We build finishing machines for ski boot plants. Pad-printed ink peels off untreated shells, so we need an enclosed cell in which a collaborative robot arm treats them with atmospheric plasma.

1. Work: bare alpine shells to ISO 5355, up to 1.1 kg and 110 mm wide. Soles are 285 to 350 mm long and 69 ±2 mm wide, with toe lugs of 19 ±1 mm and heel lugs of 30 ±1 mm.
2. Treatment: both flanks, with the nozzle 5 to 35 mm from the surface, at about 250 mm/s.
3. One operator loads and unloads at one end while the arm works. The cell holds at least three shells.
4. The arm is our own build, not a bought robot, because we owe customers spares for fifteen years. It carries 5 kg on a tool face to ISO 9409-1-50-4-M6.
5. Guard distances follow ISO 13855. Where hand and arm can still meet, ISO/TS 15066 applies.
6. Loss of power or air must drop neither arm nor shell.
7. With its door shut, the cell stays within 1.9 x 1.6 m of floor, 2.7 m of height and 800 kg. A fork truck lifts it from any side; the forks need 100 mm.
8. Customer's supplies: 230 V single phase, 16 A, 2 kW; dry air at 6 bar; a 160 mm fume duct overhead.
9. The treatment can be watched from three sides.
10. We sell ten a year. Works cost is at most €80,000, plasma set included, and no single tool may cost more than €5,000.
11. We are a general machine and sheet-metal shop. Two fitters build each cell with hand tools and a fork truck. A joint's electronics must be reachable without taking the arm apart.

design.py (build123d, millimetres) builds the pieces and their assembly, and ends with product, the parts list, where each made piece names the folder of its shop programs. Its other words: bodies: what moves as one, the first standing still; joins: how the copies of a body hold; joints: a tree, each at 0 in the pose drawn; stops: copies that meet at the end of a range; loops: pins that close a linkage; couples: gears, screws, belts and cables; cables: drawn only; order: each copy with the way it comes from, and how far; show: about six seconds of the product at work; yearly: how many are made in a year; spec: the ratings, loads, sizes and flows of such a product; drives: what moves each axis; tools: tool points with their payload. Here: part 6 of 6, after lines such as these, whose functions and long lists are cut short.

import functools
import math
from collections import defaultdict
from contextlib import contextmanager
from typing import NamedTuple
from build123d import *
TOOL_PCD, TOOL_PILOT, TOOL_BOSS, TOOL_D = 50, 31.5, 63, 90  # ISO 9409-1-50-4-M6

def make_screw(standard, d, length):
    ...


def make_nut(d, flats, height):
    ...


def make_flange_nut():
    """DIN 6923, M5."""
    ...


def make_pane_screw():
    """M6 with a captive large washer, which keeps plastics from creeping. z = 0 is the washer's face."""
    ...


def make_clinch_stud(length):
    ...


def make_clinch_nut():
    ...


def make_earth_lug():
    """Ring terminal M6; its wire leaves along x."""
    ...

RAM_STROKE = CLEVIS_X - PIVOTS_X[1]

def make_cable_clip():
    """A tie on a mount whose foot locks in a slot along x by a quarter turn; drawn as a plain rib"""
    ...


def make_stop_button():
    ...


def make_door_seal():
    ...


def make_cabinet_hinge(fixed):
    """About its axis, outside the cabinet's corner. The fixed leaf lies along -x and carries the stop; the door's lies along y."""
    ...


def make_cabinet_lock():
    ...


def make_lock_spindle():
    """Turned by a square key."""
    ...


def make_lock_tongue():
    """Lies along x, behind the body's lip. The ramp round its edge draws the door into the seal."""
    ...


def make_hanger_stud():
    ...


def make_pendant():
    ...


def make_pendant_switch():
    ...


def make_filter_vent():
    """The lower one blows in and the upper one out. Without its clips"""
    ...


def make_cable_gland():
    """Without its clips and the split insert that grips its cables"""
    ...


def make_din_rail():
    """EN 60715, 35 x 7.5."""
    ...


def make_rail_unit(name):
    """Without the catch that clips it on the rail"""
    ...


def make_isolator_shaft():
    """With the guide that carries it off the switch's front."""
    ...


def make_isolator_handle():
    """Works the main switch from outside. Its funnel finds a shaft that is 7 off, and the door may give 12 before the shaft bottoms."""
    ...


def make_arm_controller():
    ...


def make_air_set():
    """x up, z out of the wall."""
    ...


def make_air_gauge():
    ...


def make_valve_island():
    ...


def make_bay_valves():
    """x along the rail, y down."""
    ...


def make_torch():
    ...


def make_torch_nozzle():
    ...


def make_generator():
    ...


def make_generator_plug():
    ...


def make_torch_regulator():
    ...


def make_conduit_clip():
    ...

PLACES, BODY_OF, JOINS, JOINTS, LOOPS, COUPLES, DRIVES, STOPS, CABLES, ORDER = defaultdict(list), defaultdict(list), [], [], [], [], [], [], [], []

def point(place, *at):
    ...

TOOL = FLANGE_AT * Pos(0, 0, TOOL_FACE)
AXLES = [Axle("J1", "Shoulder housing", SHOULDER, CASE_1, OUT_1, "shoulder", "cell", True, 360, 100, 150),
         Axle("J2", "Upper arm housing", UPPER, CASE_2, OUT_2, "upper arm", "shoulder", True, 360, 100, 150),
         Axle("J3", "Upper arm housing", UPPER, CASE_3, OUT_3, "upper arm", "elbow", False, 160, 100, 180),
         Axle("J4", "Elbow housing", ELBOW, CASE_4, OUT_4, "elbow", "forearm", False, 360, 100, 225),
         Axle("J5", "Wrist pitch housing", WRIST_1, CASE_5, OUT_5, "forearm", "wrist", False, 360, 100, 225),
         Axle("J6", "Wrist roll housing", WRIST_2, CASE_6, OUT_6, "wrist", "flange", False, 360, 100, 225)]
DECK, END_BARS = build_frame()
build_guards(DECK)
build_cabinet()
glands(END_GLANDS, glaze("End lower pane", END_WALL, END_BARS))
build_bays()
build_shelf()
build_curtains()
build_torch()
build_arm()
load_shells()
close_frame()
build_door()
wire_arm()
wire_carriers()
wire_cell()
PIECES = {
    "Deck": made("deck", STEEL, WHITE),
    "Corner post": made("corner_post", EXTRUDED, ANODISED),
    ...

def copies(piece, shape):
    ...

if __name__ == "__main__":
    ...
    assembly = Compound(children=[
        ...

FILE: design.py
        *copies("Conduit clip", make_conduit_clip()),  # Conduit clip
        *copies("Cable clip", make_cable_clip()),  # Cable clip
        *copies("Plasma generator", make_generator()),  # Plasma generator
        *copies("Generator plug", make_generator_plug()),  # Generator plug
        *copies("Torch air regulator", make_torch_regulator()),  # Torch air regulator
        *copies("Plasma torch", make_torch()),  # Plasma torch
        *copies("Torch nozzle", make_torch_nozzle()),  # Torch nozzle
        *copies("Filter vent", make_filter_vent()),  # Filter vent
        *copies("Cable gland", make_cable_gland()),  # Cable gland
        *copies("DIN rail", make_din_rail()),  # DIN rail
        *copies("Main switch", make_rail_unit("Main switch")),  # Main switch
        *copies("Power supply", make_rail_unit("Power supply")),  # Power supply
        *copies("Logic controller", make_rail_unit("Logic controller")),  # Logic controller
        *copies("Safety controller", make_rail_unit("Safety controller")),  # Safety controller
        *copies("Terminal row", make_rail_unit("Terminal row")),  # Terminal row
        *copies("Plasma contactor", make_rail_unit("Plasma contactor")),  # Plasma contactor
        *copies("Isolator shaft", make_isolator_shaft()),  # Isolator shaft
        *copies("Isolator handle", make_isolator_handle()),  # Isolator handle
        *copies("Cabinet hinge fixed leaf", make_cabinet_hinge(True)),  # Cabinet hinge fixed leaf
        *copies("Cabinet hinge door leaf", make_cabinet_hinge(False)),  # Cabinet hinge door leaf
        *copies("Cabinet lock", make_cabinet_lock()),  # Cabinet lock
        *copies("Lock spindle", make_lock_spindle()),  # Lock spindle
        *copies("Lock tongue", make_lock_tongue()),  # Lock tongue
        *copies("Lock nut M22", make_nut(22, 28, 6)),  # Lock nut M22
        *copies("Earth lug", make_earth_lug()),  # Earth lug
        *copies("Clinch stud", make_clinch_stud(10)),  # Clinch stud
        *copies("Rail stud", make_clinch_stud(8)),  # Rail stud
        *copies("Door seal", make_door_seal()),  # Door seal
        *copies("Clinch nut", make_clinch_nut()),  # Clinch nut
        *copies("Nut M4", make_nut(4, 7, 3.2)),  # Nut M4
        *copies("Nut M6", make_nut(6, 10, 5.2)),  # Nut M6
        *copies("Flange nut M5", make_flange_nut()),  # Flange nut M5
        *copies("Pane screw", make_pane_screw()),  # Pane screw
        *copies("Hanger stud", make_hanger_stud()),  # Hanger stud
        *copies("Arm controller", make_arm_controller()),  # Arm controller
        *copies("Air set", make_air_set()),  # Air set
        *copies("Air gauge", make_air_gauge()),  # Air gauge
        *copies("Valve island", make_valve_island()),  # Valve island
        *copies("Bay valves", make_bay_valves()),  # Bay valves
        *copies("Teach pendant", make_pendant()),  # Teach pendant
        *copies("Pendant enabling switch", make_pendant_switch()),  # Pendant enabling switch
        *copies("Pendant stop button", make_stop_button()),  # Pendant stop button
        *copies("Button screw M3x6", make_screw("ISO7380", 3, 6)),  # Button screw M3x6
        *copies("Button screw M3x8", make_screw("ISO7380", 3, 8)),  # Button screw M3x8
        *copies("Button screw M4x8", make_screw("ISO7380", 4, 8)),  # Button screw M4x8
        *copies("Button screw M5x8", make_screw("ISO7380", 5, 8)),  # Button screw M5x8
        *copies("Button screw M6x12", make_screw("ISO7380", 6, 12)),  # Button screw M6x12
        *copies("Button screw M6x16", make_screw("ISO7380", 6, 16)),  # Button screw M6x16
        *copies("Button screw M6x45", make_screw("ISO7380", 6, 45)),  # Button screw M6x45
        *copies("Button screw M8x16", make_screw("ISO7380", 8, 16)),  # Button screw M8x16
        *copies("Button screw M8x20", make_screw("ISO7380", 8, 20)),  # Button screw M8x20
        *copies("Cap screw M10x35", make_screw("ISO4762", 10, 35)),  # Cap screw M10x35
        *copies("Cap screw M12x45", make_screw("ISO4762", 12, 45)),  # Cap screw M12x45
        *copies("Cap screw M3x12", make_screw("ISO4762", 3, 12)),  # Cap screw M3x12
        *copies("Cap screw M3x16", make_screw("ISO4762", 3, 16)),  # Cap screw M3x16
        *copies("Cap screw M3x40", make_screw("ISO4762", 3, 40)),  # Cap screw M3x40
        *copies("Cap screw M4x16", make_screw("ISO4762", 4, 16)),  # Cap screw M4x16
        *copies("Cap screw M4x20", make_screw("ISO4762", 4, 20)),  # Cap screw M4x20
        *copies("Cap screw M5x16", make_screw("ISO4762", 5, 16)),  # Cap screw M5x16
        *copies("Cap screw M5x20", make_screw("ISO4762", 5, 20)),  # Cap screw M5x20
        *copies("Cap screw M5x25", make_screw("ISO4762", 5, 25)),  # Cap screw M5x25
        *copies("Cap screw M5x40", make_screw("ISO4762", 5, 40)),  # Cap screw M5x40
        *copies("Cap screw M6x16", make_screw("ISO4762", 6, 16)),  # Cap screw M6x16
        *copies("Cap screw M8x20", make_screw("ISO4762", 8, 20)),  # Cap screw M8x20
        *copies("Countersunk screw M3x10", make_screw("ISO10642", 3, 10)),  # Countersunk screw M3x10
        *copies("Countersunk screw M3x8", make_screw("ISO10642", 3, 8)),  # Countersunk screw M3x8
        *copies("Countersunk screw M4x12", make_screw("ISO10642", 4, 12)),  # Countersunk screw M4x12
        *copies("Countersunk screw M6x20", make_screw("ISO10642", 6, 20)),  # Countersunk screw M6x20
        *copies("Set screw M3x6", make_screw("ISO4026", 3, 6)),  # Set screw M3x6
        *copies("Tapping screw 2.9x13", make_screw("TAPPING", 2.9, 13)),  # Tapping screw 2.9x13
        *copies("Tapping screw 2.9x16", make_screw("TAPPING", 2.9, 16)),  # Tapping screw 2.9x16
    ])

TAUGHT_POINTS = [
    (17, -1, 1, -5, -5, -24, 0.3),  # away from the inner curtain; from here the carrier stays 100 behind it until the shell is done
    (24, 14, -13, -17, 9, -57, 0.4), (27, 0, 2, -17, 6, -53, 0.4), (36, -14, 17, -17, 7, -45, 0.4),  # one flank past the jet, toe to heel
    (20, -20, 36, -12, -4, 48, 0.5),  # back off and turn the shell round
    (34, -11, 14, -17, 7, 133, 0.45), (27, 1, 1, -17, 5, 123, 0.35), (23, 17, -16, -17, 9, 122, 0.45),  # the other flank
    (14, 16, 1, -23, -2, 135, 0.25),  # up to the inner curtain; beyond it the tool keeps under 250 mm/s
    (-2.4, 13.3, 32.4, -34, -21.7, 160, 1.05), (-10.7, 23.9, 24.5, -31.7, -22, 151.2, 0.45), (-16, 34.1, 14.4, -30.2, -20.8, 146.1, 0.4),  # down the slope of the empty bay
    (-19.3, 43.2, 3, -29.3, -17.9, 143.3, 0.3), (-21.6, 51.8, -9.3, -28.7, -13.8, 141.8, 0.25), (-23.2, 60.1, -23, -28.6, -8.1, 141.4, 0.2),
    (-24.07, 69.59, -40.72, -29.08, 0.04, 142.25, 0.2), (-24.07, 68.16, -36.01, -28.72, -3.16, 141.48, 0.15), (-24.07, 67.43, -32.8, -28.48, -5.6, 140.93, 0.15)]  # pins into the notches
SHOW = [{"move": {a.name: angle for a, angle in zip(AXLES, angles)}, "seconds": seconds} for *angles, seconds in TAUGHT_POINTS]
SHOW.append({"move": SHOW[-1]["move"] | {f"carrier {side} ram": round(RAM_STROKE, 2) for side in ("toe", "heel")}, "seconds": 0.4})  # the jaws let go

product = {
    "name": "Cobot cell for the plasma treatment of ski boot shells",
    "yearly": 10,
    "pieces": PIECES,
    "bodies": dict(BODY_OF),
    "joins": JOINS,
    "joints": JOINTS,
    "stops": STOPS,
    "loops": LOOPS,
    "couples": COUPLES,
    "drives": DRIVES,
    "tools": [{"on": "Tool flange-1", "at": point(TOOL), "payload_kg": 5}],  # of which changer, carrier and shell, as drawn, take 4.5

    # Supply rails
    #   230 V 16 A: mains cable, main switch, earth leakage trip and breakers; then the arm controller, the 24 V supply and, through two contactors in series, the plasma generator.
    #   Earth: terminal row to cabinet, cabinet door, deck and frame; to the controller, the generator and the torch in their cables; to each joint by a core of the trunk and a standoff.
    #   48 V for the motors, held to 8 A at all times: arm controller, arm cable, base socket, then the trunk from board to board (socket J1 to J2).
    #     Each pole has two cores of 0.5 mm2 and two contacts of 8.5 A.
    #   48 V for the logic, 1.5 A, which no stop cuts: the same way, with CAN and earth, on the bus sockets (J7 to J8). The trunk ends on the flange board, which terminates the bus.
    #   24 V 10 A: supply, terminal row; logic and safety controllers, contactor coils, curtains, screen, sensors, valves, fans and lamp.
    #   24 V 0.5 A, fused: converter on the flange board, from the logic's rail, for the two tool sockets with two inputs and two outputs each.
    #   12 V, 5 V and 3.3 V: regulators on each drive board, from either 48 V, for its gate drivers, its sensors and its microcontroller.
    # In each joint, on that joint's drive board
    #   Motor: three-phase bridge with a shunt amplifier in each leg, orange lead to socket J3. A large one takes 9.5 A at 87 N m, 15 A at 137 and 22 A
    #     for a second at its peak, on three cores of 0.5 mm2 and three contacts a phase; a small one 5.5 A and 10 A, on two.
    #   Heat: the motor's thermistor comes in the same lead, and another lies at the bridge; if either is hot, the joint stops and its brake takes the load.
    #   Brake: 48 V switch with a clamp of 33 V, red lead to socket J4; it closes without power.
    #   Both encoders: the reader's grey lead to socket J5. Both gauge bridges: grey lead through the wire tube to socket J6, and an amplifier each; if they differ, the arm stops.
    # In the cell, each by its own cable
    #   Both stop buttons, door switch, curtains and mats: two-channel inputs of the safety controller, which drops both contactors at once and reads their mirror contacts back.
    #   After a guard, the arm ramps down and stands under torque, watched. After a stop button it ramps down and closes its brakes, and 0.3 s on the motors' 48 V is cut.
    #   Each pair of curtains lets one side into the bays while the other pair is clear. They stand too near the arm to stop it in time from full speed, so it is held to 250 mm/s
    #   and, by the joints' torque sensors, to 140 N (ISO/TS 15066) while it is in the bays or the operator is. The jet is 430 behind the inner pair, and out within 0.1 s.
    #   The pendant's stop and enabling switch: arm controller, which passes them on to the safety controller.
    #   The generator's control lead: logic controller, which runs the jet only while the extractor turns and the generator reports air.
    #   Vision sensor, barcode reader, screen, valve island and bay valves: logic controller. Extractor, filter fans and lamp: 24 V supply.
    #   Jaws, tool changer and its lock sensor: valve island, by the bundle along the arm; jaws and changer stay shut without air.
    #   A parked carrier's jaws: its bay's valve, at 2.5 bar, which holds them open until the operator has laid in a shell and releases the bay on the screen.
    "cables": CABLES,
    "order": ORDER,
    "show": SHOW,
    # The mass is an estimate, and about 50 kg low: the pieces as drawn come to 700, most of it the 320 kg deck, frame, panes, cabinet, generator and the 27 kg arm.
    "spec": {"grams": 650000, "volts": 230, "watts": 2000, "mates": [["Tool flange-1", f"PCD {TOOL_PCD}"]]},
}
